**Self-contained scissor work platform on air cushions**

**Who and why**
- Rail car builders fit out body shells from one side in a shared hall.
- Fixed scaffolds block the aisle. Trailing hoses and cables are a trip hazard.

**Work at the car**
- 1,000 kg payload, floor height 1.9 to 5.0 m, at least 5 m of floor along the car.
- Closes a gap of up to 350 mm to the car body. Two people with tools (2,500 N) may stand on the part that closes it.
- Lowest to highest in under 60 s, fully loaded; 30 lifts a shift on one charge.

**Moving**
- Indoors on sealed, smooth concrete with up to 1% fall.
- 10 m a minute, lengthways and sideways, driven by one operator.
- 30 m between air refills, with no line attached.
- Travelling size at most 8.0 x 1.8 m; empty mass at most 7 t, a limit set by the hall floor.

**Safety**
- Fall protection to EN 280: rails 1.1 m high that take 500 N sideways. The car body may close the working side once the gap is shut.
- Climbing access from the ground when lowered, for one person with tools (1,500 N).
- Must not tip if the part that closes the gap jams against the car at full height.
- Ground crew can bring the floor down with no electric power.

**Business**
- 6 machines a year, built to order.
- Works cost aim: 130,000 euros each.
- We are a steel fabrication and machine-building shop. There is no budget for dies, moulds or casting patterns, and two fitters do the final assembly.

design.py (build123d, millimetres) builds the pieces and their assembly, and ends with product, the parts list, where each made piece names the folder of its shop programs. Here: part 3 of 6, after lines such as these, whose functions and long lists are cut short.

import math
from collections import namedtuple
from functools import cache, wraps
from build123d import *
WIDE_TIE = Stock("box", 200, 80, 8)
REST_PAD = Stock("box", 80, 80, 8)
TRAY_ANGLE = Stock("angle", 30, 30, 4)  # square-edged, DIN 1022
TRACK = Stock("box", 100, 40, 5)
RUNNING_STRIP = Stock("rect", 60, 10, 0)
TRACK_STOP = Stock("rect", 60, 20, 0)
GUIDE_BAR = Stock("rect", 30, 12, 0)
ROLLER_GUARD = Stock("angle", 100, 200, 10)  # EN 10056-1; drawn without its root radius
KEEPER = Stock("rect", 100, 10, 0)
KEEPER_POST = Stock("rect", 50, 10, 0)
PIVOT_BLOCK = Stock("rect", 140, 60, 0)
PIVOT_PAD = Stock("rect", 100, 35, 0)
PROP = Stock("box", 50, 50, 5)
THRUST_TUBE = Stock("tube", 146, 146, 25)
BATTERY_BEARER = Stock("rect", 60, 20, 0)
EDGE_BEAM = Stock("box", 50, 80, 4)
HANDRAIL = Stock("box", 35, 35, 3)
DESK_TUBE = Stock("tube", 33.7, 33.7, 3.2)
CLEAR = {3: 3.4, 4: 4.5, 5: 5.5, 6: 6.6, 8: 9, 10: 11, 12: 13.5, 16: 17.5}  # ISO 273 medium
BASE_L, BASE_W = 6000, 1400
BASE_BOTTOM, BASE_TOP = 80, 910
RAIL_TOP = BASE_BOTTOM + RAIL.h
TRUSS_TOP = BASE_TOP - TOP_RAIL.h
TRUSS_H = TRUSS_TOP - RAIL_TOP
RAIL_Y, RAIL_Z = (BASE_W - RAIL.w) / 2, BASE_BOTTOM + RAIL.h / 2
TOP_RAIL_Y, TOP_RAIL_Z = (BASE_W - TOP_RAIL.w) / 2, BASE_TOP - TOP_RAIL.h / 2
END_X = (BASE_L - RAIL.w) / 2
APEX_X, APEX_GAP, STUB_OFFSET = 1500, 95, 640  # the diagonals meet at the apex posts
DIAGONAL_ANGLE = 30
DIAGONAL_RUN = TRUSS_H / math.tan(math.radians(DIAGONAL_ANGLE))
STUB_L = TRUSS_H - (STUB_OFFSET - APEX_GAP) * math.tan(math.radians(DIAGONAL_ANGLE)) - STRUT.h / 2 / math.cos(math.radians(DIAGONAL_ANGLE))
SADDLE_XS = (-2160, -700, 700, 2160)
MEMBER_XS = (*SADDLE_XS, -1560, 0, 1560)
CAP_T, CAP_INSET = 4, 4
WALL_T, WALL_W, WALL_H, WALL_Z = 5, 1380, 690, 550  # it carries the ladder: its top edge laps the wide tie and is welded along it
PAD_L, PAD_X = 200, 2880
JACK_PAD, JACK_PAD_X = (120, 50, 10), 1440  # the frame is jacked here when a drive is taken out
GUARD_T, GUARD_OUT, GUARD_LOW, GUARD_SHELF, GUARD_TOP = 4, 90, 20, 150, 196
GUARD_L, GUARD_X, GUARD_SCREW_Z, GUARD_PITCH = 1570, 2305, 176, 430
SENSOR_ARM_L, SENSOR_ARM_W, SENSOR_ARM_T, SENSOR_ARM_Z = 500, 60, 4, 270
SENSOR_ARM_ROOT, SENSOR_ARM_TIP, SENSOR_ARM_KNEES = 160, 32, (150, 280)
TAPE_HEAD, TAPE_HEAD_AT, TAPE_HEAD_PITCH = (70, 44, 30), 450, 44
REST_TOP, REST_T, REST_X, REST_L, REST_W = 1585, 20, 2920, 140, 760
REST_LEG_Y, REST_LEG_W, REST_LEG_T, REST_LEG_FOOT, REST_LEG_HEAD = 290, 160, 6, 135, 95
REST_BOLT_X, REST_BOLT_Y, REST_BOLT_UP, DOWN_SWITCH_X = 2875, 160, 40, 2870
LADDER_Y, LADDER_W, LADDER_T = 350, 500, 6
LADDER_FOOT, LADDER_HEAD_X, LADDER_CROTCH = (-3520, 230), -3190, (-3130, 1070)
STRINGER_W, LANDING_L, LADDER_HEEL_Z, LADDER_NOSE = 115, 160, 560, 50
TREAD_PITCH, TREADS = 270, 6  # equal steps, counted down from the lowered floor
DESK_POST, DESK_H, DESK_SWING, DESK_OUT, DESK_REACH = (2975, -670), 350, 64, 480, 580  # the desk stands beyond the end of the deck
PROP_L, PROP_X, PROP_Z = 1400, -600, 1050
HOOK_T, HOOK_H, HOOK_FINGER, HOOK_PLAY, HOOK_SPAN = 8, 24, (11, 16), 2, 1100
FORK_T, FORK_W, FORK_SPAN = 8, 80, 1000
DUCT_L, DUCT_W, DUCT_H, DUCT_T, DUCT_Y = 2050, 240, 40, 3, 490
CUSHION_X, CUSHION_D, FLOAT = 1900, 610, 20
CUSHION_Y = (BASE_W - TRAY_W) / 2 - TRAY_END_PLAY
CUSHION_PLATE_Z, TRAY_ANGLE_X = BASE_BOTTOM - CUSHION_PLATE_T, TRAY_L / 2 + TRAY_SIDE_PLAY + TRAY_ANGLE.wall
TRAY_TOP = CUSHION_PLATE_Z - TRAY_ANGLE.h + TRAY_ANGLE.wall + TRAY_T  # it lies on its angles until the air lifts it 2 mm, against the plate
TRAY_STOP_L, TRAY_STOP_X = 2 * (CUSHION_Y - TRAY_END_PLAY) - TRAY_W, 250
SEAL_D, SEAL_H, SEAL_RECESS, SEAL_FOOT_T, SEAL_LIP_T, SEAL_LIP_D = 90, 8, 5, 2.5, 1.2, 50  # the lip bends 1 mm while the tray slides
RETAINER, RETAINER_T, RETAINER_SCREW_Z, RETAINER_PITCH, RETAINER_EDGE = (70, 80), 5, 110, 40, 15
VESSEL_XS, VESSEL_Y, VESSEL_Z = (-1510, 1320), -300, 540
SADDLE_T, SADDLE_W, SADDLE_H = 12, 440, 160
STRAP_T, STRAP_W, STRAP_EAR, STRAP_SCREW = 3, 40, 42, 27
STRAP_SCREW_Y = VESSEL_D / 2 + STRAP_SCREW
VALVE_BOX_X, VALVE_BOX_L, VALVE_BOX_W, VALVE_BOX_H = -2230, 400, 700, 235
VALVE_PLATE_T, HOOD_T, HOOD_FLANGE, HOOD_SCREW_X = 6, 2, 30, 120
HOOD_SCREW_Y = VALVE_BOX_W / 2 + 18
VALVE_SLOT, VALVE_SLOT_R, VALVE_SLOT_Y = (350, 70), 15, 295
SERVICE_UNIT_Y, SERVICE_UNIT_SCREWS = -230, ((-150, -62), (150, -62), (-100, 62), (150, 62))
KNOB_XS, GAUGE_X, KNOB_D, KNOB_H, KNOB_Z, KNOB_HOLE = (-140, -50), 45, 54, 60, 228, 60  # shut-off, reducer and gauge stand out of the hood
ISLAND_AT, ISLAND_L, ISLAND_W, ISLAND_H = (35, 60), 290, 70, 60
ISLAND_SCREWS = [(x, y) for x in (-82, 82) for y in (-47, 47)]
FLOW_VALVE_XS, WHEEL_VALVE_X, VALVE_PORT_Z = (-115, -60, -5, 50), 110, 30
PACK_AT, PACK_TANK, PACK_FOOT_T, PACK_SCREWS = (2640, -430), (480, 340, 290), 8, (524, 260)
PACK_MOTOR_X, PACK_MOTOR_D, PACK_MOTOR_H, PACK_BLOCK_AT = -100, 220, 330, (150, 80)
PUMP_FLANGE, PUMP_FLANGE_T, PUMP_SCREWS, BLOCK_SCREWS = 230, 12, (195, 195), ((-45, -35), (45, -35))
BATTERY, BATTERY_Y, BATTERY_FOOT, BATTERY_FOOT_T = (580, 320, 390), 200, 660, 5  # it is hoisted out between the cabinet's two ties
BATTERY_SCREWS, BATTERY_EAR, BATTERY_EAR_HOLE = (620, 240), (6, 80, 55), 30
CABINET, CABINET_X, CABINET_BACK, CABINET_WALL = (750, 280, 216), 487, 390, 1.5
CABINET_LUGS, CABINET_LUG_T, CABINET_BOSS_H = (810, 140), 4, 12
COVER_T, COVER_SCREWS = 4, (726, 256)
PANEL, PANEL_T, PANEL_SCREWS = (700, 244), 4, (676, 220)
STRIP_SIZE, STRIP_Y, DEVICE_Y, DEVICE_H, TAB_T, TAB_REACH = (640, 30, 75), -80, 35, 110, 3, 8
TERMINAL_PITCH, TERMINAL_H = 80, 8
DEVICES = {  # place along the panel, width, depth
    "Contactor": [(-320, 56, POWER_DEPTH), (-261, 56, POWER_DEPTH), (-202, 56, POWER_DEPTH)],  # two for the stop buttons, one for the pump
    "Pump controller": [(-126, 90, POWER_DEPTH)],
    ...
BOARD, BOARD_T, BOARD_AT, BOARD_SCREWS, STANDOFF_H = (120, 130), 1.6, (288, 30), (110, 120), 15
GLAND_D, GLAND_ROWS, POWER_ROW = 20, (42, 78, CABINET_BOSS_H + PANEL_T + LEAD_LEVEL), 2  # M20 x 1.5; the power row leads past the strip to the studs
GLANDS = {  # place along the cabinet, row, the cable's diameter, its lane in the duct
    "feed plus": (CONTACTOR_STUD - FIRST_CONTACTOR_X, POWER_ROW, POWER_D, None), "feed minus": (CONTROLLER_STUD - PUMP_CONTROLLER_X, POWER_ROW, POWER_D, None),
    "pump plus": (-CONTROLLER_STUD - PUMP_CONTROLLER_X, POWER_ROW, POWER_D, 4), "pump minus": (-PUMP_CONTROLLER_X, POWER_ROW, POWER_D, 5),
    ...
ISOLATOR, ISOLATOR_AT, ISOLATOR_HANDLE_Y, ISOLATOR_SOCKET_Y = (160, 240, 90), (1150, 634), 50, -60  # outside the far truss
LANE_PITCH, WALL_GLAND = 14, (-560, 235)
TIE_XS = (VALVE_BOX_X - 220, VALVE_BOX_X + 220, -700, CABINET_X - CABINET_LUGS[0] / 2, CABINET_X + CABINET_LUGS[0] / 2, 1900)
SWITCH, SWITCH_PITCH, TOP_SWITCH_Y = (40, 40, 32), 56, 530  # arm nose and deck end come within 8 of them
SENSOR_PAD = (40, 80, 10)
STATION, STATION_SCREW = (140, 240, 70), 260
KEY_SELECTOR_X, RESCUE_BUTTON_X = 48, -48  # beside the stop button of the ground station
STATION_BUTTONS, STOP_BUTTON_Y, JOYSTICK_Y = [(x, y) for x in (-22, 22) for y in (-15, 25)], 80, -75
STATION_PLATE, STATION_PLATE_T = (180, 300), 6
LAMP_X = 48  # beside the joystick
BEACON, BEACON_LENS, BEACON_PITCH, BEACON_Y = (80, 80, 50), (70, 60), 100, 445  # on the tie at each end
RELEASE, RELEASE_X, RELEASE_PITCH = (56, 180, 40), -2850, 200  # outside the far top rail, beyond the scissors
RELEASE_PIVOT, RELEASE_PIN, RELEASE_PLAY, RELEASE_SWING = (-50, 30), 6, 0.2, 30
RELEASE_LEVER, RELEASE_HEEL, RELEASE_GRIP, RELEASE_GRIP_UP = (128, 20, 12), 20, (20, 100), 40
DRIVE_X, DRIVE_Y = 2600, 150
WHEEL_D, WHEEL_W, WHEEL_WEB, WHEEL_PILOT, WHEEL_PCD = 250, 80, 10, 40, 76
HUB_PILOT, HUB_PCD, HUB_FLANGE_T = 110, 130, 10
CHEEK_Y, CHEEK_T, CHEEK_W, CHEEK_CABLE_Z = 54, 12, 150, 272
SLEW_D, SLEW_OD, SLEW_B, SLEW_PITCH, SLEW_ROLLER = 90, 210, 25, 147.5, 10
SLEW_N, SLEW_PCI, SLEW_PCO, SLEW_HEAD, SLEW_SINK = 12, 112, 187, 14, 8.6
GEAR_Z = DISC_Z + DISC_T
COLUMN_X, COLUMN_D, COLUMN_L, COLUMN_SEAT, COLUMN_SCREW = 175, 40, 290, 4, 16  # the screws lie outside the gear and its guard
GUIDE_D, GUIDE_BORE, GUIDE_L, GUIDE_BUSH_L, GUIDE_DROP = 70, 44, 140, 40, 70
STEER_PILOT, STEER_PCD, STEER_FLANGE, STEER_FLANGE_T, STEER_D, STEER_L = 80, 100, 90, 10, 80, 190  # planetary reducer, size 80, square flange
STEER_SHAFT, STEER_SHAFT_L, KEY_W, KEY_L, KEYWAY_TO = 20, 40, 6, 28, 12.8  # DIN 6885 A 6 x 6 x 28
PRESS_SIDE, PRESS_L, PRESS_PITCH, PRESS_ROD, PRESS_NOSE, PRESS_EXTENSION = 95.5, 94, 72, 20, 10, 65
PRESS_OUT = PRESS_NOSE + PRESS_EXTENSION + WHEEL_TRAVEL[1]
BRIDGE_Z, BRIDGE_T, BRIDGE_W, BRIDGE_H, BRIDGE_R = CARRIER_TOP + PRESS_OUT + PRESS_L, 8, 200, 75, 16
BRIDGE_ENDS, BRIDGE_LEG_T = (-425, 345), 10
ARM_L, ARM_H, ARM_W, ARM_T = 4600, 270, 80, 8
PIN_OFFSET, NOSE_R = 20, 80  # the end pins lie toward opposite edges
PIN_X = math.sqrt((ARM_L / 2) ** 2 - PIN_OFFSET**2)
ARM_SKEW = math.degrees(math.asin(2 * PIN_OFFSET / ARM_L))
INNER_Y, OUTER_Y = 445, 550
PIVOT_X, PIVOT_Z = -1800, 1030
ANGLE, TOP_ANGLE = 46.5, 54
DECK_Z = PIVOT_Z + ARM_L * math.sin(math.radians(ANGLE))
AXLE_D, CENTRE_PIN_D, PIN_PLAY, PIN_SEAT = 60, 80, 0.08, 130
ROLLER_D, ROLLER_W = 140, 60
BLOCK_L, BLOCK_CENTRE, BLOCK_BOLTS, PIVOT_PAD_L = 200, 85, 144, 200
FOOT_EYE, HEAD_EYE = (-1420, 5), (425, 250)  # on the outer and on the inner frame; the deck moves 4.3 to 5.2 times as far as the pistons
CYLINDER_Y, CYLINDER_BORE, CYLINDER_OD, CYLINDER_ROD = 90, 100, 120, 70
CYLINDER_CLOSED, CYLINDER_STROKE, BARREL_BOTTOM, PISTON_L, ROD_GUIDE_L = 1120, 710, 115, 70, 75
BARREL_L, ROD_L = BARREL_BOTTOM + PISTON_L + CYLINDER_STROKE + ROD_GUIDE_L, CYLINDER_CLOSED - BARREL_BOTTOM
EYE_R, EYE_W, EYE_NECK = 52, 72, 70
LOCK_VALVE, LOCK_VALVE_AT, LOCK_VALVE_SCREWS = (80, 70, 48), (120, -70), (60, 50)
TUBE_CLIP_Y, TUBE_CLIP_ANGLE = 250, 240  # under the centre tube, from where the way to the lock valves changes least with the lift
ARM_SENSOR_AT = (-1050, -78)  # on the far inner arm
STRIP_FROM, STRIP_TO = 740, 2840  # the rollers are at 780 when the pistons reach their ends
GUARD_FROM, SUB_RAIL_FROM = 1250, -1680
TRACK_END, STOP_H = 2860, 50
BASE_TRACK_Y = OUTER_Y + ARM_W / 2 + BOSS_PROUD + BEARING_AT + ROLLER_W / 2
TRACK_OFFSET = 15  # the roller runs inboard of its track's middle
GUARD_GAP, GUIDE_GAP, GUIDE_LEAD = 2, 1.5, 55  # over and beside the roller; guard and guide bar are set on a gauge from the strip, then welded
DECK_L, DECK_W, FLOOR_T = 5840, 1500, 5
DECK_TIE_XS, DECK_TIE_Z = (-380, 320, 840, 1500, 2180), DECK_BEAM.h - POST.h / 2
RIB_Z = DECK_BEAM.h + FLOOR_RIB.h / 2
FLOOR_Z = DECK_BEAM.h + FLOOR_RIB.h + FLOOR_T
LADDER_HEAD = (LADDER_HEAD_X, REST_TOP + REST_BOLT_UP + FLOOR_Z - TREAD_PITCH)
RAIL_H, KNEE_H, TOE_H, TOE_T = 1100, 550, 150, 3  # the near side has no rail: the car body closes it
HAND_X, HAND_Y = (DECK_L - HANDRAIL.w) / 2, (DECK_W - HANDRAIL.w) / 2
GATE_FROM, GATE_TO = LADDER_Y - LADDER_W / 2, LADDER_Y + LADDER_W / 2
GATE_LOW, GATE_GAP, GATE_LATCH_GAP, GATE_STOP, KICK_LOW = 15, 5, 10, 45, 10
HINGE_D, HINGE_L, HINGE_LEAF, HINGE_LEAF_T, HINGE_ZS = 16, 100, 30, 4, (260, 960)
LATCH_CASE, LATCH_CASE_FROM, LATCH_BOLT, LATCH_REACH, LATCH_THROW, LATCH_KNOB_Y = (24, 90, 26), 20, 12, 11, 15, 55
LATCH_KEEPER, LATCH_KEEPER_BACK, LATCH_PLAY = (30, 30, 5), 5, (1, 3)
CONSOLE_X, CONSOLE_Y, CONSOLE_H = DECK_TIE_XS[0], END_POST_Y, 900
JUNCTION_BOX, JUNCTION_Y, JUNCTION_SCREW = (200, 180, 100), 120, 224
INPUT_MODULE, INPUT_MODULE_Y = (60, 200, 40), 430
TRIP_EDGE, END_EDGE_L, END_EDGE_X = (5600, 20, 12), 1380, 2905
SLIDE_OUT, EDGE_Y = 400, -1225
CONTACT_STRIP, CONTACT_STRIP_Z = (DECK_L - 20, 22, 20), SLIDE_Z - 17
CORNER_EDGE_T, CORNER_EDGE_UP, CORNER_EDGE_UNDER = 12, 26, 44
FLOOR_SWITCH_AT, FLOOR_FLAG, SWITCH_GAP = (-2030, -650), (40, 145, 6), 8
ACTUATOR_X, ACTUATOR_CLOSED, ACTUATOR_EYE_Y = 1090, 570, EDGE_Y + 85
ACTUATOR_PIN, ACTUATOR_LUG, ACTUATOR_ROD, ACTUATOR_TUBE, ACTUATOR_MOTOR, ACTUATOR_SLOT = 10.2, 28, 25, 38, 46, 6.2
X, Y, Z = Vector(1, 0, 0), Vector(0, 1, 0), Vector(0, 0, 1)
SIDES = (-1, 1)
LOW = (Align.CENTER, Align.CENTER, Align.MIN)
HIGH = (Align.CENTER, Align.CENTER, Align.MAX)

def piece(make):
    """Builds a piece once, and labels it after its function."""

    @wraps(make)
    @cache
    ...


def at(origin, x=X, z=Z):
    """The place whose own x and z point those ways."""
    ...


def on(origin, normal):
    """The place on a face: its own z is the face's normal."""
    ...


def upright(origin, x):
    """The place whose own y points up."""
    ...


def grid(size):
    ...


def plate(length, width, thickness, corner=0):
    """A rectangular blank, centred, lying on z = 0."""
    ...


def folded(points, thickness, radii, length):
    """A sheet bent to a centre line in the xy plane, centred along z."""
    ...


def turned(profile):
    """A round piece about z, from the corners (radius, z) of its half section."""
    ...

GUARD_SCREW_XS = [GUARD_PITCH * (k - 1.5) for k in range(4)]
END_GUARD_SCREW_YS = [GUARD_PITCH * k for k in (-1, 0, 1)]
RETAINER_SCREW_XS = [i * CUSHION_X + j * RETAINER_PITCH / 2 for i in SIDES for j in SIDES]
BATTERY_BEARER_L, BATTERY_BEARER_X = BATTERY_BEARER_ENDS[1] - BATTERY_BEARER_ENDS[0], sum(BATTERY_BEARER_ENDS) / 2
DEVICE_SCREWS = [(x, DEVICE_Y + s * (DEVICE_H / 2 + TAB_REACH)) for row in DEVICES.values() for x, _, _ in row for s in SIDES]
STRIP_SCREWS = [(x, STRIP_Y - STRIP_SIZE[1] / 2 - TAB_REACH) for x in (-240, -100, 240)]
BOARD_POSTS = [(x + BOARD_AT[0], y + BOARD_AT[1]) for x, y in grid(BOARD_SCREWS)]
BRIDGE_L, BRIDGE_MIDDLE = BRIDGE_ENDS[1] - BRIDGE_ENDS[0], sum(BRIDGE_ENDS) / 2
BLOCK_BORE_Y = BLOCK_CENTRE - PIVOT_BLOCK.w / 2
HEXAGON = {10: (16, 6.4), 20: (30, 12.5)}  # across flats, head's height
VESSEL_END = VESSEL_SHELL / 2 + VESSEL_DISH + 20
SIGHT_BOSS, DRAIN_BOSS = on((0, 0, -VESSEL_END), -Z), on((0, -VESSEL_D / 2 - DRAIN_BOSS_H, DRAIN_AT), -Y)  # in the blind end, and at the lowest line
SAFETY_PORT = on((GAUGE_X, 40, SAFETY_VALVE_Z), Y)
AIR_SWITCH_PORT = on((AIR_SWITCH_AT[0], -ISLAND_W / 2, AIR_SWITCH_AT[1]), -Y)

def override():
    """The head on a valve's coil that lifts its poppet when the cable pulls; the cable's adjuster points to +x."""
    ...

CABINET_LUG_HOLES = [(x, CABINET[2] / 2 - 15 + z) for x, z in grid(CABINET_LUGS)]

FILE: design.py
def tabbed(width, height, depth, pitch, screw):
    """A unit's case with a fixing tab at each end of y."""
    with BuildPart() as case:
        add(plate(min(width, 24), pitch + 12, TAB_T, 3))
        add(plate(width, height, depth, 4))
        chamfer(case.edges().group_by(Axis.Z)[-1], 2)
        with GridLocations(0, pitch, 1, 2):
            Hole(CLEAR[screw] / 2)
    return case.part


def device(name):
    _, width, depth = DEVICES[name][0]
    with BuildPart() as unit:
        add(tabbed(width, DEVICE_H, depth, DEVICE_H + 2 * TAB_REACH, 4))
        with Locations((0, 0, depth)), GridLocations(0, TERMINAL_PITCH, 1, 2):
            Box(width - 10, 14, TERMINAL_H, align=LOW)  # terminals: plugs, or M8 studs under a cover
    return unit.part


@piece
def make_contactor():
    return device("Contactor")


@piece
def make_pump_controller():
    return device("Pump controller")


@piece
def make_servo_driver():
    return device("Servo driver")


@piece
def make_converter():
    return device("Converter")


@piece
def make_safety_controller():
    return device("Safety controller")


@piece
def make_terminal_strip():
    with BuildPart() as rail:
        Box(*STRIP_SIZE, align=LOW)
        with Locations((0, 0, STRIP_SIZE[2])), GridLocations(20, 0, 31, 1):
            Box(1, STRIP_SIZE[1], 6, mode=Mode.SUBTRACT)
        with Locations([(x, y - STRIP_Y) for x, y in STRIP_SCREWS]):
            Box(16, 2 * TAB_REACH + 2, TAB_T, align=LOW)
            Hole(CLEAR[4] / 2)
    return rail.part


@piece
def make_limit_switch():
    return tabbed(*SWITCH, SWITCH_PITCH, 5)


@piece
def make_inclinometer():
    return tabbed(*SWITCH, SWITCH_PITCH, 5)


@piece
def make_tape_head():
    with BuildPart() as head:
        add(plate(*TAPE_HEAD, 5))
        with GridLocations(TAPE_HEAD_PITCH, 0, 2, 1):
            Hole(5 / 2, 11)
    return head.part


@piece
def make_station_box():
    return tabbed(*STATION, STATION_SCREW, 5)


@piece
def make_station_button():
    return turned([(0, 0), (15, 0), (15, 11), (12, 13), (11, 11), (0, 11)])


@piece
def make_stop_button():
    return turned([(0, 0), (15, 0), (15, 11), (9, 11), (9, 20), (20, 20), (20, 30), (13, 38), (0, 39)])


@piece
def make_key_selector():  # ground, off, deck; drawn with its key
    with BuildPart() as selector:
        add(turned([(0, 0), (15, 0), (15, 11), (10, 13), (10, 20), (0, 20)]))
        with BuildSketch(Plane.YZ):
            with Locations((0, 30)):
                RectangleRounded(22, 22, 7)
        extrude(amount=1.5, both=True)
    return selector.part


@piece
def make_rescue_button():  # emergency lowering, sunk in a guard ring
    return turned([(0, 0), (16, 0), (16, 20), (13, 20), (13, 11), (0, 11)])


def lamp():
    return turned([(0, 0), (15, 0), (15, 4), (13, 5), (12, 11), (7, 14), (0, 14)])


@piece
def make_overload_lamp():
    return lamp()


@piece
def make_tilt_lamp():
    return lamp()


@piece
def make_warning_beacon():
    with BuildPart() as beacon:
        add(tabbed(*BEACON, BEACON_PITCH, 5))
        with Locations((0, 0, BEACON[2])):
            Cylinder(BEACON_LENS[0] / 2, BEACON_LENS[1], align=LOW)
        fillet(beacon.edges().group_by(Axis.Z)[-1], 20)
        with Locations([(s * BEACON[0] / 2, 0, z) for s in SIDES for z in (15, 25, 35)]):
            Box(8, 50, 4, mode=Mode.SUBTRACT)  # the sounder's slots
    return beacon.part


RELEASE_AXIS = at((0, *RELEASE_PIVOT), Y, X)
RELEASE_OUTLETS = [(x, RELEASE[1] / 2, 14) for x in (-22, 22)] + [(0, RELEASE[1] / 2, 15)]


@piece
def make_release_housing():  # the floor of its slot stops the lever both ways
    with BuildPart() as housing:
        add(tabbed(*RELEASE, RELEASE_PITCH, 6))
        with Locations((0, 0, RELEASE_PIVOT[1] - RELEASE_LEVER[1] / 2)):
            Box(RELEASE_LEVER[2] + 2 * RELEASE_PLAY, RELEASE[1] - 12, RELEASE[2], align=LOW, mode=Mode.SUBTRACT)
        with Locations(RELEASE_AXIS):
            Cylinder(RELEASE_PIN / 2, RELEASE[0])
    return housing.part


@piece
def make_release_lever():  # it draws three cables by 16 mm; 50 N at the grip gives each 65
    (length, height, width), swing = RELEASE_LEVER, math.radians(RELEASE_SWING)
    r = height / 2
    knee = -r * math.tan(swing / 2)
    heel = (knee - RELEASE_HEEL * math.cos(swing), RELEASE_HEEL * math.sin(swing) - r)
    neck = length - RELEASE_GRIP[0] + 4
    with BuildPart() as lever:
        with BuildSketch() as side:
            Polygon(heel, (knee, -r), (length, -r), (length, RELEASE_GRIP_UP), (neck, RELEASE_GRIP_UP), (neck, r), (heel[0], r), align=None)
            fillet(side.vertices().group_by(Axis.Y)[0].sort_by(Axis.X)[0], r)
        extrude(amount=width / 2, both=True)
        with Locations(((length + neck) / 2, RELEASE_GRIP_UP)):
            Cylinder(RELEASE_GRIP[0] / 2, RELEASE_GRIP[1])
        Hole((RELEASE_PIN + 0.1) / 2)
    return lever.part


@piece
def make_joystick():
    with BuildPart() as stick:
        add(turned([(0, 0), (22, 0), (22, 6), (6, 28), (5, 60), (0, 60)]))
        with Locations((0, 0, 64)):
            Sphere(13)
    return stick.part


@piece
def make_junction_box():
    return tabbed(JUNCTION_BOX[1], JUNCTION_BOX[0], JUNCTION_BOX[2], JUNCTION_SCREW, 6)


@piece
def make_input_module():
    return tabbed(*INPUT_MODULE, JUNCTION_SCREW, 6)

def sensing_edge(length, width, height):
    with BuildPart() as edge:
        Box(length, width, height, align=LOW)
        fillet(edge.edges().filter_by(Axis.X).group_by(Axis.Z)[-1], 0.4 * width)
    return edge.part


@piece
def make_contact_strip():
    return sensing_edge(*CONTACT_STRIP)


@piece
def make_trip_edge():
    return sensing_edge(*TRIP_EDGE)


@piece
def make_end_trip_edge():
    return sensing_edge(END_EDGE_L, *TRIP_EDGE[1:])


@piece
def make_corner_edge():  # it wraps the edge beam's lower corner, which lies at the origin
    skin = -CORNER_EDGE_T / 2
    return folded([(skin, CORNER_EDGE_UP), (skin, skin), (CORNER_EDGE_UNDER, skin)], CORNER_EDGE_T, [1.5 * EDGE_BEAM.wall], CONTACT_STRIP[0])


@piece
def make_latch_case():  # the bolt's axis is y, and the keeper's face lies on y = 0
    width, length, height = LATCH_CASE
    with BuildPart() as case:
        with Locations((0, LATCH_CASE_FROM, 0)):
            Box(width, length, height, align=(Align.CENTER, Align.MIN, Align.CENTER))
            Box(LATCH_BOLT + 0.4, length - 3, LATCH_BOLT + 0.4, align=(Align.CENTER, Align.MIN, Align.CENTER), mode=Mode.SUBTRACT)
        with BuildSketch(Plane.YZ):
            with Locations((LATCH_KNOB_Y + LATCH_THROW / 2, 0)):
                SlotCenterToCenter(LATCH_THROW, 8.2)
        extrude(amount=width, mode=Mode.SUBTRACT)
    return case.part


@piece
def make_latch_bolt():  # its bevel rides over the keeper as the gate swings shut
    half, tail = LATCH_BOLT / 2, LATCH_KNOB_Y + 15
    with BuildPart() as bolt:
        with BuildSketch():
            Polygon((half, -LATCH_REACH), (half, tail), (-half, tail), (-half, LATCH_BOLT - LATCH_REACH), align=None)
        extrude(amount=half, both=True)
        with Locations(on((0, LATCH_KNOB_Y, 0), X)):
            add(turned([(0, 0), (4, 0), (4, 24), (10, 30), (10, 38), (7, 41), (0, 41)]))
    return bolt.part


def hinge_half(side):
    """The axis is z, and the leaves lie on x = -HINGE_D / 2. The half at +y has both end knuckles and the pin."""
    with BuildPart() as half:
        with Locations((HINGE_LEAF_T / 2 - HINGE_D / 2, side * HINGE_LEAF / 2, 0)):
            Box(HINGE_LEAF_T, HINGE_LEAF, HINGE_L)
        with Locations([(0, 0, 0)] if side > 0 else [(0, 0, s * HINGE_L / 2) for s in SIDES]):
            Box(HINGE_D + 2, HINGE_D + 2, HINGE_L / 2 + 0.4, mode=Mode.SUBTRACT)
        with Locations([(0, 0, s * 3 * HINGE_L / 8) for s in SIDES] if side > 0 else [(0, 0, 0)]):
            Cylinder(HINGE_D / 2, HINGE_L / 4 - 0.4 if side > 0 else HINGE_L / 2 - 0.4)
        Cylinder(4 if side > 0 else 4.05, HINGE_L - 1, mode=Mode.ADD if side > 0 else Mode.SUBTRACT)
    return half.part


@piece
def make_hinge_post_leaf():
    return hinge_half(1)


@piece
def make_hinge_gate_leaf():
    return hinge_half(-1)


@piece
def make_slew_outer_ring():
    p, h, c = SLEW_PITCH / 2 + 0.25, SLEW_ROLLER * 0.707, SLEW_B / 2
    with BuildPart() as ring:
        add(turned([(p, 0), (SLEW_OD / 2 - 1, 0), (SLEW_OD / 2, 1), (SLEW_OD / 2, SLEW_B - 1), (SLEW_OD / 2 - 1, SLEW_B), (p, SLEW_B), (p, c + h), (p + h, c), (p, c - h)]))
        with Locations((0, 0, SLEW_B)), PolarLocations(SLEW_PCO / 2, SLEW_N):
            CounterBoreHole(CLEAR[8] / 2, SLEW_HEAD / 2, SLEW_SINK)
    return ring.part


@piece
def make_slew_inner_ring():
    p, h, c = SLEW_PITCH / 2, SLEW_ROLLER * 0.707, SLEW_B / 2
    with BuildPart() as ring:
        add(turned([(SLEW_D / 2 + 1, 0), (p - 0.25, 0), (p - 0.25, c - h), (p, c - h), (p + h, c), (p, c + h), (p - 0.25, c + h), (p - 0.25, SLEW_B), (SLEW_D / 2 + 1, SLEW_B), (SLEW_D / 2, SLEW_B - 1), (SLEW_D / 2, 1)]))
        with PolarLocations(SLEW_PCI / 2, SLEW_N):
            Hole(8 / 2)
    return ring.part


@piece
def make_drive_wheel():  # the hub reducer lies inside its rim
    r, half = WHEEL_D / 2, WHEEL_W / 2
    with BuildPart() as wheel:
        add(turned([(WHEEL_PILOT / 2, -half), (r - 5, -half), (r, 5 - half), (r, half - 5), (r - 5, half), (r - 32, half), (r - 32, WHEEL_WEB - half), (WHEEL_PILOT / 2, WHEEL_WEB - half)]))
        with PolarLocations(WHEEL_PCD / 2, 6):
            Hole(CLEAR[8] / 2)
    return wheel.part


HUB_FACE, HUB_PLUG = CHEEK_Y + CHEEK_T, (0, 70, 140)


@piece
def make_hub_motor():  # reducer with the wheel bearings and seal, flange, servo motor, brake, encoder
    pilot, flange = (HUB_PILOT - 0.05) / 2, HUB_FACE + HUB_FLANGE_T
    with BuildPart() as case:
        add(turned([(0, 20), (25.1, 20), (25.1, -15), (pilot - 1, -15), (pilot, -14), (pilot, HUB_FACE), (75, HUB_FACE), (75, flange), (50, flange), (50, 168), (48, 168), (48, 170),
                    (52, 170), (52, 205), (40, 205), (40, 232), (37, 235), (0, 235)]))
        with Locations((0, 45, HUB_PLUG[2])), Locations(on((0, 0, 0), Y)):
            Cylinder(13, HUB_PLUG[1] - 45, align=LOW)  # socket for power, brake and encoder
        with PolarLocations(HUB_PCD / 2, 6):
            Hole(CLEAR[8] / 2)
    return case.part


HUB_OUTPUT_Z = WHEEL_WEB - WHEEL_W / 2


@piece
def make_hub_output():
    pilot = (WHEEL_PILOT - 0.05) / 2
    with BuildPart() as flange:
        add(turned([(0, HUB_OUTPUT_Z - 8), (pilot - 1, HUB_OUTPUT_Z - 8), (pilot, HUB_OUTPUT_Z - 7), (pilot, HUB_OUTPUT_Z), (50, HUB_OUTPUT_Z), (50, -16), (25, -16), (25, 19.9), (0, 19.9)]))
        with PolarLocations(WHEEL_PCD / 2, 6):
            Hole(8 / 2)
    return flange.part


@piece
def make_steering_motor():  # planetary reducer, motor, absolute encoder; the shaft points to -z
    r, pilot, seal = STEER_D / 2, (STEER_PILOT - 0.04) / 2, STEER_SHAFT / 2 + 0.1
    with BuildPart() as case:
        add(plate(STEER_FLANGE, STEER_FLANGE, STEER_FLANGE_T, 6))
        add(turned([(0, -3), (pilot - 0.5, -3), (pilot, -2.5), (pilot, 0), (r, 0), (r, 96), (29, 96), (29, 155), (26, 155), (26, STEER_L - 15), (9, STEER_L - 15), (9, STEER_L), (0, STEER_L)]))
        with Locations((0, 0, 15)):
            Hole(seal, 18)
        with PolarLocations(STEER_PCD / 2, 4, 45):
            Hole(CLEAR[6] / 2, STEER_FLANGE_T)
    return case.part


PINION_Z = GEAR_Z - 1


@piece
def make_steering_shaft():
    with BuildPart() as shaft:
        with Locations((0, 0, 14.9)):
            Cylinder((STEER_SHAFT - 0.02) / 2, STEER_SHAFT_L + 14.9, align=HIGH)
        with BuildSketch(Plane.YZ):  # the key, as sold
            with Locations((0, 4 + KEY_L / 2 - STEER_SHAFT_L)):
                SlotOverall(KEY_L, KEY_W - 0.02, rotation=90)
        extrude(amount=KEYWAY_TO - 0.3)
    return shaft.part


PRESS_PORTS = [(-18, -PRESS_SIDE / 2 - 10, -30), (18, -PRESS_SIDE / 2 - 10, -PRESS_L)]


@piece
def make_press_cylinder():  # ISO 21287, bore 80; it hangs from z = 0
    with BuildPart() as body:
        with BuildSketch():
            RectangleRounded(PRESS_SIDE, PRESS_SIDE, 9)
        extrude(amount=-PRESS_L)
        with Locations([(x, y + 2, z) for x, y, z in PRESS_PORTS]):
            Box(16, 20, 22, align=LOW)  # elbows with flow controls
        with GridLocations(PRESS_PITCH, PRESS_PITCH, 2, 2):
            Hole(10 / 2, 20)
        with Locations((0, 0, -PRESS_L)):
            Hole(PRESS_ROD / 2 + 0.1, PRESS_L - 16)
    return body.part


@piece
def make_press_rod():
    with BuildPart() as rod:
        Cylinder(PRESS_ROD / 2, PRESS_OUT + PRESS_L - 32, align=LOW)
        Hole(12 / 2, 22)
    return rod.part


def cylinder_eye(way):
    """A bushed eye at the origin; its neck runs along x."""
    with BuildPart() as eye:
        with BuildSketch():
            Circle(EYE_R)
            with Locations((way * EYE_NECK / 2, 0)):
                Rectangle(EYE_NECK, EYE_W)
            Circle(AXLE_D / 2, mode=Mode.SUBTRACT)
        extrude(amount=EYE_W / 2, both=True)
    return eye.part


LOCK_SEAT = on((*LOCK_VALVE_AT, 0), -Y)
LOCK_PORT, LOCK_PLUG = (LOCK_VALVE[0] / 2 + 15, -8, LOCK_VALVE[2] / 2), (LOCK_VALVE[0] / 2 + 15, 18, LOCK_VALVE[2] / 2)
LOCK_OVERRIDE = Pos(-10, 0, LOCK_VALVE[2] + 50)


@piece
def make_cylinder_barrel():
    with BuildPart() as barrel:
        with Locations(on((EYE_NECK, 0, 0), X)):
            Cylinder(CYLINDER_OD / 2, BARREL_L - EYE_NECK, align=LOW)
        chamfer(barrel.edges().filter_by(GeomType.CIRCLE), 3)
        with Locations(LOCK_SEAT):  # the port is a flange, with no hose between it and the lock valve
            Box(*LOCK_VALVE[:2], 26, align=HIGH)
            with GridLocations(*LOCK_VALVE_SCREWS, 2, 2):
                Hole(8 / 2, 16)
        with Locations(on((BARREL_BOTTOM, 0, 0), X)):
            Cylinder(CYLINDER_BORE / 2, PISTON_L + CYLINDER_STROKE, align=LOW, mode=Mode.SUBTRACT)
            Cylinder(CYLINDER_ROD / 2 + 0.05, BARREL_L, align=LOW, mode=Mode.SUBTRACT)
        add(cylinder_eye(1))
    return barrel.part


@piece
def make_cylinder_rod():
    with BuildPart() as rod:
        with Locations(on((-ROD_L, 0, 0), X)):
            Cylinder(CYLINDER_ROD / 2, ROD_L - EYE_NECK, align=LOW)
            Cylinder(CYLINDER_BORE / 2 - 0.05, PISTON_L, align=LOW)
        add(cylinder_eye(-1))
    return rod.part


@piece
def make_lock_valve():  # oil enters freely; it leaves through the flow regulator, and only while the coil is fed or the cable is pulled
    with BuildPart() as block:
        Box(*LOCK_VALVE, align=LOW)
        with Locations((-10, 0, LOCK_VALVE[2])):
            Cylinder(18, 50, align=LOW)  # coil
        with Locations(LOCK_OVERRIDE):
            add(override())
        with BuildSketch(Plane(on((-LOCK_VALVE[0] / 2, 0, LOCK_VALVE[2] / 2), -X))):  # the flow regulator's cartridge
            RegularPolygon(24 / 2, 6, major_radius=False)
        extrude(amount=14)
        with Locations((24, 0, LOCK_VALVE[2])):
            Cylinder(11, 40, align=LOW)  # pressure sensor
        for spot, radius in ((LOCK_PORT, 13), (LOCK_PLUG, 7)):  # G1/2, and an M12 plug for coil and sensor
            with Locations(on(spot, X)):
                Cylinder(radius, 15, align=HIGH)
        with GridLocations(*LOCK_VALVE_SCREWS, 2, 2):
            Hole(CLEAR[8] / 2)
    return block.part


ACTUATOR_GEARBOX = (ACTUATOR_LUG / 2 + 4, 45)  # where it begins, and its length


@piece
def make_actuator_housing():  # the rear pin lies along y, the rod points to +z, the motor lies at -x
    low, gear = ACTUATOR_GEARBOX
    with BuildPart() as housing:
        with BuildSketch(Plane.XY.offset(low)):
            with Locations((-ACTUATOR_MOTOR / 2, 0)):
                SlotCenterToCenter(ACTUATOR_MOTOR, ACTUATOR_MOTOR + 6)
        extrude(amount=gear)
        with Locations((0, 0, low / 2)):
            Box(ACTUATOR_LUG, ACTUATOR_LUG, low)
        with Locations(on((0, 0, 0), Y)):
            Cylinder(ACTUATOR_LUG / 2, ACTUATOR_LUG)
            Hole(ACTUATOR_PIN / 2)
        with Locations((0, 0, -2)):
            Box(2 * ACTUATOR_LUG, ACTUATOR_SLOT, ACTUATOR_LUG, mode=Mode.SUBTRACT)
        with Locations((-ACTUATOR_MOTOR, 0, low + gear)):
            Cylinder(ACTUATOR_MOTOR / 2 - 2, 92, align=LOW)
        with Locations((0, 0, low + gear)):
            Cylinder(ACTUATOR_TUBE / 2, ACTUATOR_CLOSED - low - gear - 22, align=LOW)
        with Locations((0, 0, low + gear - 2)):
            Cylinder(ACTUATOR_ROD / 2 + 0.15, ACTUATOR_CLOSED, align=LOW, mode=Mode.SUBTRACT)
    return housing.part


@piece
def make_actuator_rod():
    with BuildPart() as rod:
        with Locations((0, 0, ACTUATOR_ROD / 2)):
            Cylinder(ACTUATOR_ROD / 2, ACTUATOR_CLOSED + ACTUATOR_ROD / 2 - sum(ACTUATOR_GEARBOX), align=HIGH)
        with Locations(on((0, 0, 0), Y)):
            Hole(ACTUATOR_PIN / 2)
        with Locations((0, 0, 1)):
            Box(2 * ACTUATOR_ROD, ACTUATOR_SLOT, ACTUATOR_ROD, mode=Mode.SUBTRACT)
    return rod.part


# ================================================================ places: for each body, where the copies of each piece stand
def heads(frame, points, z, normal=Z):
    """Screws whose heads bear on the level z of a frame."""
    return [frame * on((x, y, z), normal) for x, y in points]


def outward(frame, side, point, across):
    """On a scissor frame: the place whose z points away from the middle, and whose x toward the nearer end."""
    return frame * at((*point, side * across), X if point[0] >= 0 else -X, side * Z)


def gather(*groups):
    merged = {}
    for group in groups:
        for name, spots in group.items():
            merged.setdefault(name, []).extend(spots)
    return merged


def slope(degrees, way=1):
    return Vector(way * math.cos(math.radians(degrees)), 0, math.sin(math.radians(degrees)))


def scissors(angle):
    """The places of the inner and the outer frame."""
    centre = Vector(PIVOT_X, 0, PIVOT_Z) + slope(angle) * ARM_L / 2
    return at(centre, slope(angle - ARM_SKEW), -Y), at(centre, slope(angle - ARM_SKEW, -1), Y)


def point(frame, *coordinates):
    return (frame * Pos(*coordinates)).position


def heading(frame, way=Z):
    return point(frame, *way) - frame.position


def cylinder_line(angle):
    inner, outer = scissors(angle)
    return point(inner, *HEAD_EYE, 0) - point(outer, *FOOT_EYE, 0)


BOTH = [(i, j) for i in SIDES for j in SIDES]
NAMED_SIDES = {-1: "near", 1: "far"}
NAMED_ENDS = {-1: "left", 1: "right"}
TRUSS_Z, TRACK_TOP = RAIL_TOP + TRUSS_H / 2, BASE_TOP + TRACK.h
INNER, OUTER = scissors(ANGLE)
DECK = Pos(0, 0, DECK_Z)
LOWER, UPPER = (-PIN_X, -PIN_OFFSET), (PIN_X, PIN_OFFSET)
CUSHIONS = [at((i * CUSHION_X, j * CUSHION_Y, 0), -j * X) for i, j in BOTH]
VESSELS = [upright((x, VESSEL_Y, VESSEL_Z), -s * Y) for s, x in zip(SIDES, VESSEL_XS)]
STRAPS = [upright((x, VESSEL_Y, RAIL_TOP), Y) for x in SADDLE_XS]
SIDE_GUARDS = [upright((i * GUARD_X, j * BASE_W / 2, 0), j * Y) for i, j in BOTH]
END_GUARDS = [upright((s * BASE_L / 2, 0, 0), s * X) for s in SIDES]
SENSOR_ROOTS = (-BASE_L / 2 - WALL_T, BASE_L / 2)
TAPE_HEADS = [at((x + i * TAPE_HEAD_AT, j * RAIL_Y, SENSOR_ARM_Z), X, -Z) for j in SIDES for i, x in zip(SIDES, SENSOR_ROOTS)]
VALVE_FLOOR = Pos(VALVE_BOX_X, 0, BASE_TOP + VALVE_PLATE_T)
SERVICE_UNIT, ISLAND = VALVE_FLOOR * Pos(0, SERVICE_UNIT_Y), VALVE_FLOOR * Pos(*ISLAND_AT)
PACK = Pos(*PACK_AT, RAIL_TOP)
PUMP_MOTOR, LIFT_VALVE = PACK * Pos(PACK_MOTOR_X, 0, PACK_TANK[2]), PACK * Pos(*PACK_BLOCK_AT, PACK_TANK[2])
BATTERY_PLACE = at((CABINET_X, BATTERY_Y, RAIL_TOP + BATTERY_BEARER.h), -X)
CABINET_PLACE = upright((CABINET_X, CABINET_BACK, TRUSS_TOP - CABINET[1] / 2), -X)
PANEL_FACE = CABINET_PLACE * Pos(0, 0, CABINET_BOSS_H + PANEL_T)
TILT_SENSOR, TOP_SWITCH = (Pos(x - SWITCH[0] / 2, TOP_SWITCH_Y, BASE_TOP) for x in TIE_XS[3:5])
BEACONS = {s: at((s * (BASE_L - WIDE_TIE.w) / 2, BEACON_Y, BASE_TOP), Y) for s in SIDES}
RELEASE_PLACE = at((RELEASE_X, BASE_W / 2, TOP_RAIL_Z), Z, Y)
DOWN_SWITCH = Pos(DOWN_SWITCH_X, 0, REST_TOP)
ARM_SENSOR = INNER * at((*ARM_SENSOR_AT, ARM_W / 2 - INNER_Y + SENSOR_PAD[2]), -Y)
TUBE_CLIP = INNER * Rot(0, 0, TUBE_CLIP_ANGLE) * at((THRUST_TUBE.w / 2, 0, -TUBE_CLIP_Y), Z, Y)
FLOOR_SWITCH = DECK * on((*FLOOR_SWITCH_AT, FLOOR_Z - FLOOR_T - SENSOR_PAD[2]), -Z)
ISOLATOR_PLACE = upright((*ISOLATOR_AT, RAIL_TOP + STATION_PLATE[1] / 2), -X)
DESK_WAY, DESK_KNEE = X.rotate(Axis.Z, DESK_SWING), Vector(*DESK_POST, BASE_TOP + DESK_H)
DESK = Pos(DESK_KNEE + DESK_WAY * DESK_OUT + Z * DESK_TUBE.w / 2)
PROPS = [at((PROP_X, s * (BASE_TRACK_Y + TRACK_OFFSET), PROP_Z), s * X) for s in SIDES]
DECK_DESK = DECK * at((CONSOLE_X, CONSOLE_Y, FLOOR_Z + CONSOLE_H), Y)
JUNCTION, INPUT_PLACE = (DECK * at((PIVOT_X - WIDE_TIE.w / 2, y, DECK_TIE_Z), Z, -X) for y in (JUNCTION_Y, INPUT_MODULE_Y))
DRIVES = {s: Pos(s * DRIVE_X, DRIVE_Y, 0) for s in SIDES}
HINGES = [DECK * Pos(HANDRAIL.w / 2 + HINGE_D / 2 - HAND_X, GATE_TO - GATE_GAP / 2, FLOOR_Z + z) for z in HINGE_ZS]
LATCH = DECK * Pos((HANDRAIL.w + LATCH_CASE[0]) / 2 - HAND_X, GATE_FROM - LATCH_KEEPER_BACK, FLOOR_Z + RAIL_H - HANDRAIL.h / 2)
ACTUATOR_EYES = [DECK * at((s * ACTUATOR_X, ACTUATOR_EYE_Y, RIB_Z), s * X, -Y) for s in SIDES]
ACTUATORS = [eye * Pos(0, 0, -ACTUATOR_CLOSED - SLIDE_OUT) for eye in ACTUATOR_EYES]
BARRELS = {s: at(point(OUTER, *FOOT_EYE, s * CYLINDER_Y), cylinder_line(ANGLE).normalized(), Y) for s in SIDES}
LOCK_VALVES = {s: barrel * LOCK_SEAT for s, barrel in BARRELS.items()}


def tracks(level, up, track_y, begins, track):
    """A pair of roller tracks at a level, standing on it or hanging from it."""
    middle, guard_h = track_y + TRACK_OFFSET, TRACK.h + RUNNING_STRIP.h + ROLLER_D + GUARD_GAP + ROLLER_GUARD.wall
    outside = middle + TRACK.w / 2 + ROLLER_GUARD.wall
    return {
        track: [Pos((begins + TRACK_END) / 2, s * middle, level + up * TRACK.h / 2) for s in SIDES],
        "Running strip": [Pos((STRIP_FROM + STRIP_TO) / 2, s * track_y, level + up * (TRACK.h + RUNNING_STRIP.h / 2)) for s in SIDES],
        "Guide bar": [at(((STRIP_FROM + STRIP_TO) / 2, s * (track_y + (ROLLER_W + GUIDE_BAR.h) / 2 + GUIDE_GAP), level + up * (TRACK.h + GUIDE_BAR.w / 2)), X, s * Y) for s in SIDES],
        "Track stop": [at((STRIP_TO + TRACK_STOP.h / 2, s * track_y, level + up * (TRACK.h + STOP_H / 2)), Z, X) for s in SIDES],
        "Roller guard": [at(((GUARD_FROM + TRACK_END) / 2, s * outside, level + up * guard_h), s * up * X, -up * Z) for s in SIDES],
        "Keeper post": [at((STRIP_FROM + KEEPER_POST.w / 2, s * (outside - KEEPER_POST.h / 2), level + up * (guard_h - (ROLLER_GUARD.h + KEEPER.h) / 2)), Z, Y) for s in SIDES],
        "Roller keeper": [Pos((STRIP_FROM + GUARD_FROM) / 2, s * (outside - KEEPER.w / 2), level + up * (guard_h - KEEPER.h / 2)) for s in SIDES],
    }


def pivots(level, up, block_y):
    """A pair of pivot blocks on their pads, with their bushes and bolts."""
    axis_z = level + up * (PIVOT_PAD.h + BLOCK_CENTRE)
    return gather({
        "Pivot pad": [Pos(PIVOT_X, s * block_y, level + up * PIVOT_PAD.h / 2) for s in SIDES],
        "Pivot block": [upright((PIVOT_X, s * block_y, axis_z - up * BLOCK_BORE_Y), X) * Rot(0, 0, 0 if up > 0 else 180) for s in SIDES],
        "Pivot bolt": [on((PIVOT_X + i * BLOCK_BOLTS / 2, j * block_y, level + up * (PIVOT_PAD.h + PIVOT_BLOCK.w)), up * Z) for i, j in BOTH],
    }, *(bushed((PIVOT_X, s * block_y, axis_z)) for s in SIDES))


def bushed(centre):
    return {"Axle bush": [on(Vector(centre) + s * ROLLER_W / 2 * Y, s * Y) for s in SIDES]}


def roller(centre):
    return {"Roller": [on(Vector(centre) - ROLLER_W / 2 * Y, Y)], **bushed(centre)}


def boxed(frame, box):
    """A box on a station plate, with its screws."""
    return {"Station plate": [frame], box: [frame * Pos(0, 0, STATION_PLATE_T)], "Station screw": heads(frame, [(0, s * STATION_SCREW / 2) for s in SIDES], STATION_PLATE_T + TAB_T)}


def station(frame, ground=False):
    lid = frame * Pos(0, 0, STATION_PLATE_T + STATION[2])
    return {
        **boxed(frame, "Station box"),
        "Station button": [lid * Pos(*spot) for spot in STATION_BUTTONS], "Stop button": [lid * Pos(0, STOP_BUTTON_Y)], "Joystick": [lid * Pos(0, JOYSTICK_Y)],
        "Overload lamp": [lid * Pos(-LAMP_X, JOYSTICK_Y)], "Tilt lamp": [lid * Pos(LAMP_X, JOYSTICK_Y)],
        **({"Key selector": [lid * Pos(KEY_SELECTOR_X, STOP_BUTTON_Y)], "Rescue button": [lid * Pos(RESCUE_BUTTON_X, STOP_BUTTON_Y)]} if ground else {}),
    }


def sensor(name, place, pad=False):
    """A switch or inclinometer with its screws, on a welded pad where it needs one."""
    return {name: [place], "Switch screw": heads(place, [(0, s * SWITCH_PITCH / 2) for s in SIDES], TAB_T), **({"Sensor pad": [place * Pos(0, 0, -SENSOR_PAD[2])]} if pad else {})}


def tread_place(z):
    (x0, z0), (x1, z1) = LADDER_FOOT, LADDER_HEAD
    return at((x0 + (z - z0) * (x1 - x0) / (z1 - z0) + STRINGER_W / 2, LADDER_Y, z), Y, -Z)


BASE_FRAME = gather({
    "Lower rail": [at((0, s * RAIL_Y, RAIL_Z), -s * X) for s in SIDES],
    "End member": [at((s * END_X, 0, RAIL_Z), s * Y) for s in SIDES],
    "Cross member": [at((x, 0, RAIL_Z), Y) for x in MEMBER_XS],
    "Pack bearer": [Pos((END_X + SADDLE_XS[-1]) / 2, PACK_AT[1] + s * PACK_SCREWS[1] / 2, RAIL_Z) for s in SIDES],
    "Battery bearer": [Pos(BATTERY_BEARER_X, BATTERY_Y + s * BATTERY_SCREWS[1] / 2, RAIL_TOP + BATTERY_BEARER.h / 2) for s in SIDES],
    "Rest pad": [Pos(i * PAD_X, j * RAIL_Y, REST_PAD.h / 2) for i, j in BOTH],
    "Jack pad": [Pos(i * JACK_PAD_X, j * RAIL_Y, BASE_BOTTOM - JACK_PAD[2]) for i, j in BOTH],
    "Cushion plate": [Pos(s * CUSHION_X, 0, CUSHION_PLATE_Z) for s in SIDES],
    "Tray angle": [at((i * CUSHION_X + j * TRAY_ANGLE_X, 0, CUSHION_PLATE_Z - TRAY_ANGLE.h), j * Y) for i, j in BOTH],
    "Tray stop": [at((i * CUSHION_X + j * TRAY_STOP_X, 0, CUSHION_PLATE_Z - TRACK_STOP.h / 2), Y) for i, j in BOTH],
    "Saddle": [strap * Pos(0, 0, -SADDLE_T / 2) for strap in STRAPS],
    "Cable duct": [upright((s * DUCT_L / 2, DUCT_Y, RAIL_TOP), Y) for s in SIDES],
    "Bridge leg": [at((s * (DRIVE_X + end), DRIVE_Y, (RAIL_TOP + BRIDGE_Z + BRIDGE_T + 10) / 2), Y, s * way * X) for s in SIDES for way, end in zip(SIDES, BRIDGE_ENDS)],
    "Drive bridge": [upright((s * (DRIVE_X + BRIDGE_MIDDLE), DRIVE_Y, BRIDGE_Z), s * Y) for s in SIDES],
    "Guide tube": [DRIVES[i] * Pos(j * COLUMN_X, 0, BRIDGE_Z - GUIDE_DROP) for i, j in BOTH],
    "Corner post": [at((i * END_X, j * RAIL_Y, TRUSS_Z), Z, X) for i, j in BOTH],
    "Middle post": [at((0, s * RAIL_Y, TRUSS_Z), Z, X) for s in SIDES],
    "Apex post": [at((i * APEX_X, j * RAIL_Y, TRUSS_Z), Z, X) for i, j in BOTH],
    "Stub post": [at((i * APEX_X - way * STUB_OFFSET, j * RAIL_Y, RAIL_TOP + STUB_L / 2), Z, way * X) for i, j in BOTH for way in SIDES],
    "Diagonal": [at((i * APEX_X - way * (APEX_GAP + DIAGONAL_RUN / 2), j * RAIL_Y, TRUSS_Z), slope(DIAGONAL_ANGLE, way), slope(DIAGONAL_ANGLE + 90, way)) for i, j in BOTH for way in SIDES],
    "Top rail": [Pos(0, s * TOP_RAIL_Y, TOP_RAIL_Z) for s in SIDES],
    "Top tie": [at((x, 0, TOP_RAIL_Z), Y) for x in TIE_XS],
    "Wide tie": [at((x, 0, TOP_RAIL_Z), Y) for x in (WIDE_TIE.w / 2 - BASE_L / 2, PIVOT_X, BASE_L / 2 - WIDE_TIE.w / 2)],
    "Rail cap": [at((i * (BASE_L / 2 - CAP_T), j * y, z), x, i * X) for i, j in BOTH for y, z, x in ((RAIL_Y, RAIL_Z, Y), (TOP_RAIL_Y, TOP_RAIL_Z, Z))],
    "End wall": [upright((-BASE_L / 2, 0, WALL_Z), -Y)],
    "Sensor arm": [upright((x + i * SENSOR_ARM_L / 2, j * RAIL_Y, SENSOR_ARM_Z), i * Y) for j in SIDES for i, x in zip(SIDES, SENSOR_ROOTS)],
    "Sensor gusset": [upright((x, j * RAIL_Y + (k * (SENSOR_ARM_W - SENSOR_ARM_T) + i * SENSOR_ARM_T) / 2, SENSOR_ARM_Z + SENSOR_ARM_TIP), i * X) for i, x in zip(SIDES, SENSOR_ROOTS) for j, k in BOTH],
    "Ladder side": [upright((-BASE_L / 2, LADDER_Y + (s * LADDER_W + LADDER_T) / 2, BASE_TOP), X) for s in SIDES],
    "Tread": [tread_place(LADDER_HEAD[1] - k * TREAD_PITCH) for k in range(1, TREADS)],
    "Top tread": [at((LADDER_HEAD_X + LANDING_L / 2, LADDER_Y, LADDER_HEAD[1]), Y, -Z)],
    "Rest leg": [at((REST_X - REST_L / 2, s * REST_LEG_Y, (BASE_TOP + REST_TOP - REST_T) / 2), -Y) for s in SIDES],
    "Rest plate": [Pos(REST_X, 0, REST_TOP - REST_T)],
    "Desk arm": [at((*DESK_POST, BASE_TOP), Z, Z.cross(DESK_WAY))], "Tube cap": [at(DESK_KNEE + DESK_WAY * DESK_REACH, Z, DESK_WAY)],
    "Valve plate": [Pos(VALVE_BOX_X, 0, BASE_TOP)],
    "Prop fork": [upright((PROP_X + (i * FORK_SPAN - FORK_T) / 2, j * (BASE_TRACK_Y + TRACK_OFFSET), TRACK_TOP), Y) for i, j in BOTH],
}, tracks(BASE_TOP, 1, BASE_TRACK_Y, SUB_RAIL_FROM, "Sub rail"))

BASE_FITTINGS = {
    "Cushion tray": CUSHIONS,
    "Inlet seal": [cushion * Pos(0, 0, TRAY_TOP - SEAL_RECESS) for cushion in CUSHIONS],
    "Air elbow": [cushion * Pos(0, 0, BASE_BOTTOM) for cushion in CUSHIONS],
    "Tray retainer": [upright((i * CUSHION_X, j * BASE_W / 2, RETAINER_SCREW_Z), -j * X) for i, j in BOTH],
    "Retainer screw": [on((x, s * (BASE_W / 2 + RETAINER_T), RETAINER_SCREW_Z), s * Y) for s in SIDES for x in RETAINER_SCREW_XS],
    "Side guard": SIDE_GUARDS, "End guard": END_GUARDS,

    "Guard screw": [guard * on((GUARD_T, GUARD_SCREW_Z, z), X) for guards, row in ((SIDE_GUARDS, GUARD_SCREW_XS), (END_GUARDS, END_GUARD_SCREW_YS)) for guard in guards for z in row],
    "Air vessel": VESSELS, "Vessel head": [vessel * Pos(0, 0, VESSEL_END) for vessel in VESSELS],
    "Inspection plug": [vessel * SIGHT_BOSS for vessel in VESSELS], "Drain cock": [vessel * DRAIN_BOSS * Rot(0, 0, 90 * (1 - s)) for s, vessel in zip((1, -1), VESSELS)],
    "Vessel strap": STRAPS, "Strap liner": [strap * Pos(0, VESSEL_Z - RAIL_TOP) for strap in STRAPS],
    "Strap screw": [strap * on((s * STRAP_SCREW_Y, STRAP_T, 0), Y) for strap in STRAPS for s in SIDES],
    "Slot trim": [Pos(VALVE_BOX_X, VALVE_SLOT_Y, BASE_TOP)], "Service unit": [SERVICE_UNIT], "Valve manifold": [ISLAND],
    "Air knob": heads(SERVICE_UNIT, [(x, 0) for x in KNOB_XS], KNOB_Z), "Air gauge": [SERVICE_UNIT * Pos(GAUGE_X, 0, KNOB_Z)],
    "Safety valve": [SERVICE_UNIT * SAFETY_PORT], "Air switch": [ISLAND * AIR_SWITCH_PORT],
    "Flow valve": [ISLAND * Pos(x, 0, ISLAND_H) for x in FLOW_VALVE_XS], "Wheel valve": [ISLAND * Pos(WHEEL_VALVE_X, 0, ISLAND_H)],
    "Valve screw": heads(SERVICE_UNIT, SERVICE_UNIT_SCREWS, 6) + heads(ISLAND, ISLAND_SCREWS, 6),
    "Valve hood": [VALVE_FLOOR * upright((0, 0, 0), Y)],
    "Hood end": [VALVE_FLOOR * upright((s * (VALVE_BOX_L / 2 - HOOD_T), 0, VALVE_BOX_H / 2), s * Y) for s in SIDES],
    "Hood screw": heads(VALVE_FLOOR, grid((2 * HOOD_SCREW_X, 2 * HOOD_SCREW_Y)), HOOD_T),
    "Oil tank": [PACK], "Pump motor": [PUMP_MOTOR], "Lift valve block": [LIFT_VALVE], "Pack screw": heads(PACK, grid(PACK_SCREWS), PACK_FOOT_T),
    "Pump screw": heads(PUMP_MOTOR, grid(PUMP_SCREWS), PUMP_FLANGE_T), "Block screw": heads(LIFT_VALVE, BLOCK_SCREWS, 80),
    "Battery": [BATTERY_PLACE], "Battery screw": heads(BATTERY_PLACE, grid(BATTERY_SCREWS), BATTERY_FOOT_T),
    "Cabinet": [CABINET_PLACE], "Cabinet screw": [CABINET_PLACE * on((x, CABINET[1] / 2 - CABINET_LUG_T, z), -Y) for x, z in CABINET_LUG_HOLES],
    "Cabinet cover": [CABINET_PLACE * Pos(0, 0, CABINET[2])], "Cover screw": heads(CABINET_PLACE, grid(COVER_SCREWS), CABINET[2] + COVER_T),
    "Cable gland": [CABINET_PLACE * on((-x, -CABINET[1] / 2, GLAND_ROWS[row]), -Y) for x, row, _, _ in GLANDS.values()] + [on((-BASE_L / 2 - WALL_T, *WALL_GLAND), -X)],
    "Mounting panel": [PANEL_FACE * Pos(0, 0, -PANEL_T)], "Panel screw": heads(PANEL_FACE, grid(PANEL_SCREWS), 0),
    **{name: [PANEL_FACE * Pos(x, DEVICE_Y) for x, _, _ in row] for name, row in DEVICES.items()},
    "Terminal strip": [PANEL_FACE * Pos(0, STRIP_Y)], "Device screw": heads(PANEL_FACE, DEVICE_SCREWS + STRIP_SCREWS, TAB_T),
    "Standoff": heads(PANEL_FACE, BOARD_POSTS, 0), "Control board": [PANEL_FACE * Pos(*BOARD_AT, STANDOFF_H)],
    "Board screw": heads(PANEL_FACE, BOARD_POSTS, STANDOFF_H + BOARD_T),
    "Tape head": TAPE_HEADS, "Tape head screw": [head * on((s * TAPE_HEAD_PITCH / 2, 0, -SENSOR_ARM_T), -Z) for head in TAPE_HEADS for s in SIDES],
    "Isolator handle": [ISOLATOR_PLACE * Pos(0, ISOLATOR_HANDLE_Y, STATION_PLATE_T + ISOLATOR[2])],
    "Warning beacon": list(BEACONS.values()), "Beacon screw": [screw for beacon in BEACONS.values() for screw in heads(beacon, [(0, s * BEACON_PITCH / 2) for s in SIDES], TAB_T)],
    "Release housing": [RELEASE_PLACE], "Release screw": heads(RELEASE_PLACE, [(0, s * RELEASE_PITCH / 2) for s in SIDES], TAB_T),
    "Rest nut": [Pos(REST_BOLT_X, s * REST_BOLT_Y, REST_TOP) for s in SIDES],
    "Rest bolt": [Pos(REST_BOLT_X, s * REST_BOLT_Y, REST_TOP + REST_BOLT_UP - HEXAGON[20][1]) for s in SIDES],
    "Service prop": PROPS,
    "Prop hook": [prop * upright(((s * HOOK_SPAN - HOOK_T) / 2, PROP.w / 2, GUIDE_BAR.w - RUNNING_STRIP.h + HOOK_PLAY - PROP.h / 2), Y) for prop in PROPS for s in SIDES],
    "Guide bush": [DRIVES[i] * Pos(j * COLUMN_X, 0, BRIDGE_Z - GUIDE_DROP + z) for i, j in BOTH for z in (0, GUIDE_L - GUIDE_BUSH_L)],
    "Press cylinder": [drive * Pos(0, 0, BRIDGE_Z) for drive in DRIVES.values()],
    "Press screw": [screw for drive in DRIVES.values() for screw in heads(drive, grid((PRESS_PITCH, PRESS_PITCH)), BRIDGE_Z + BRIDGE_T)],
}
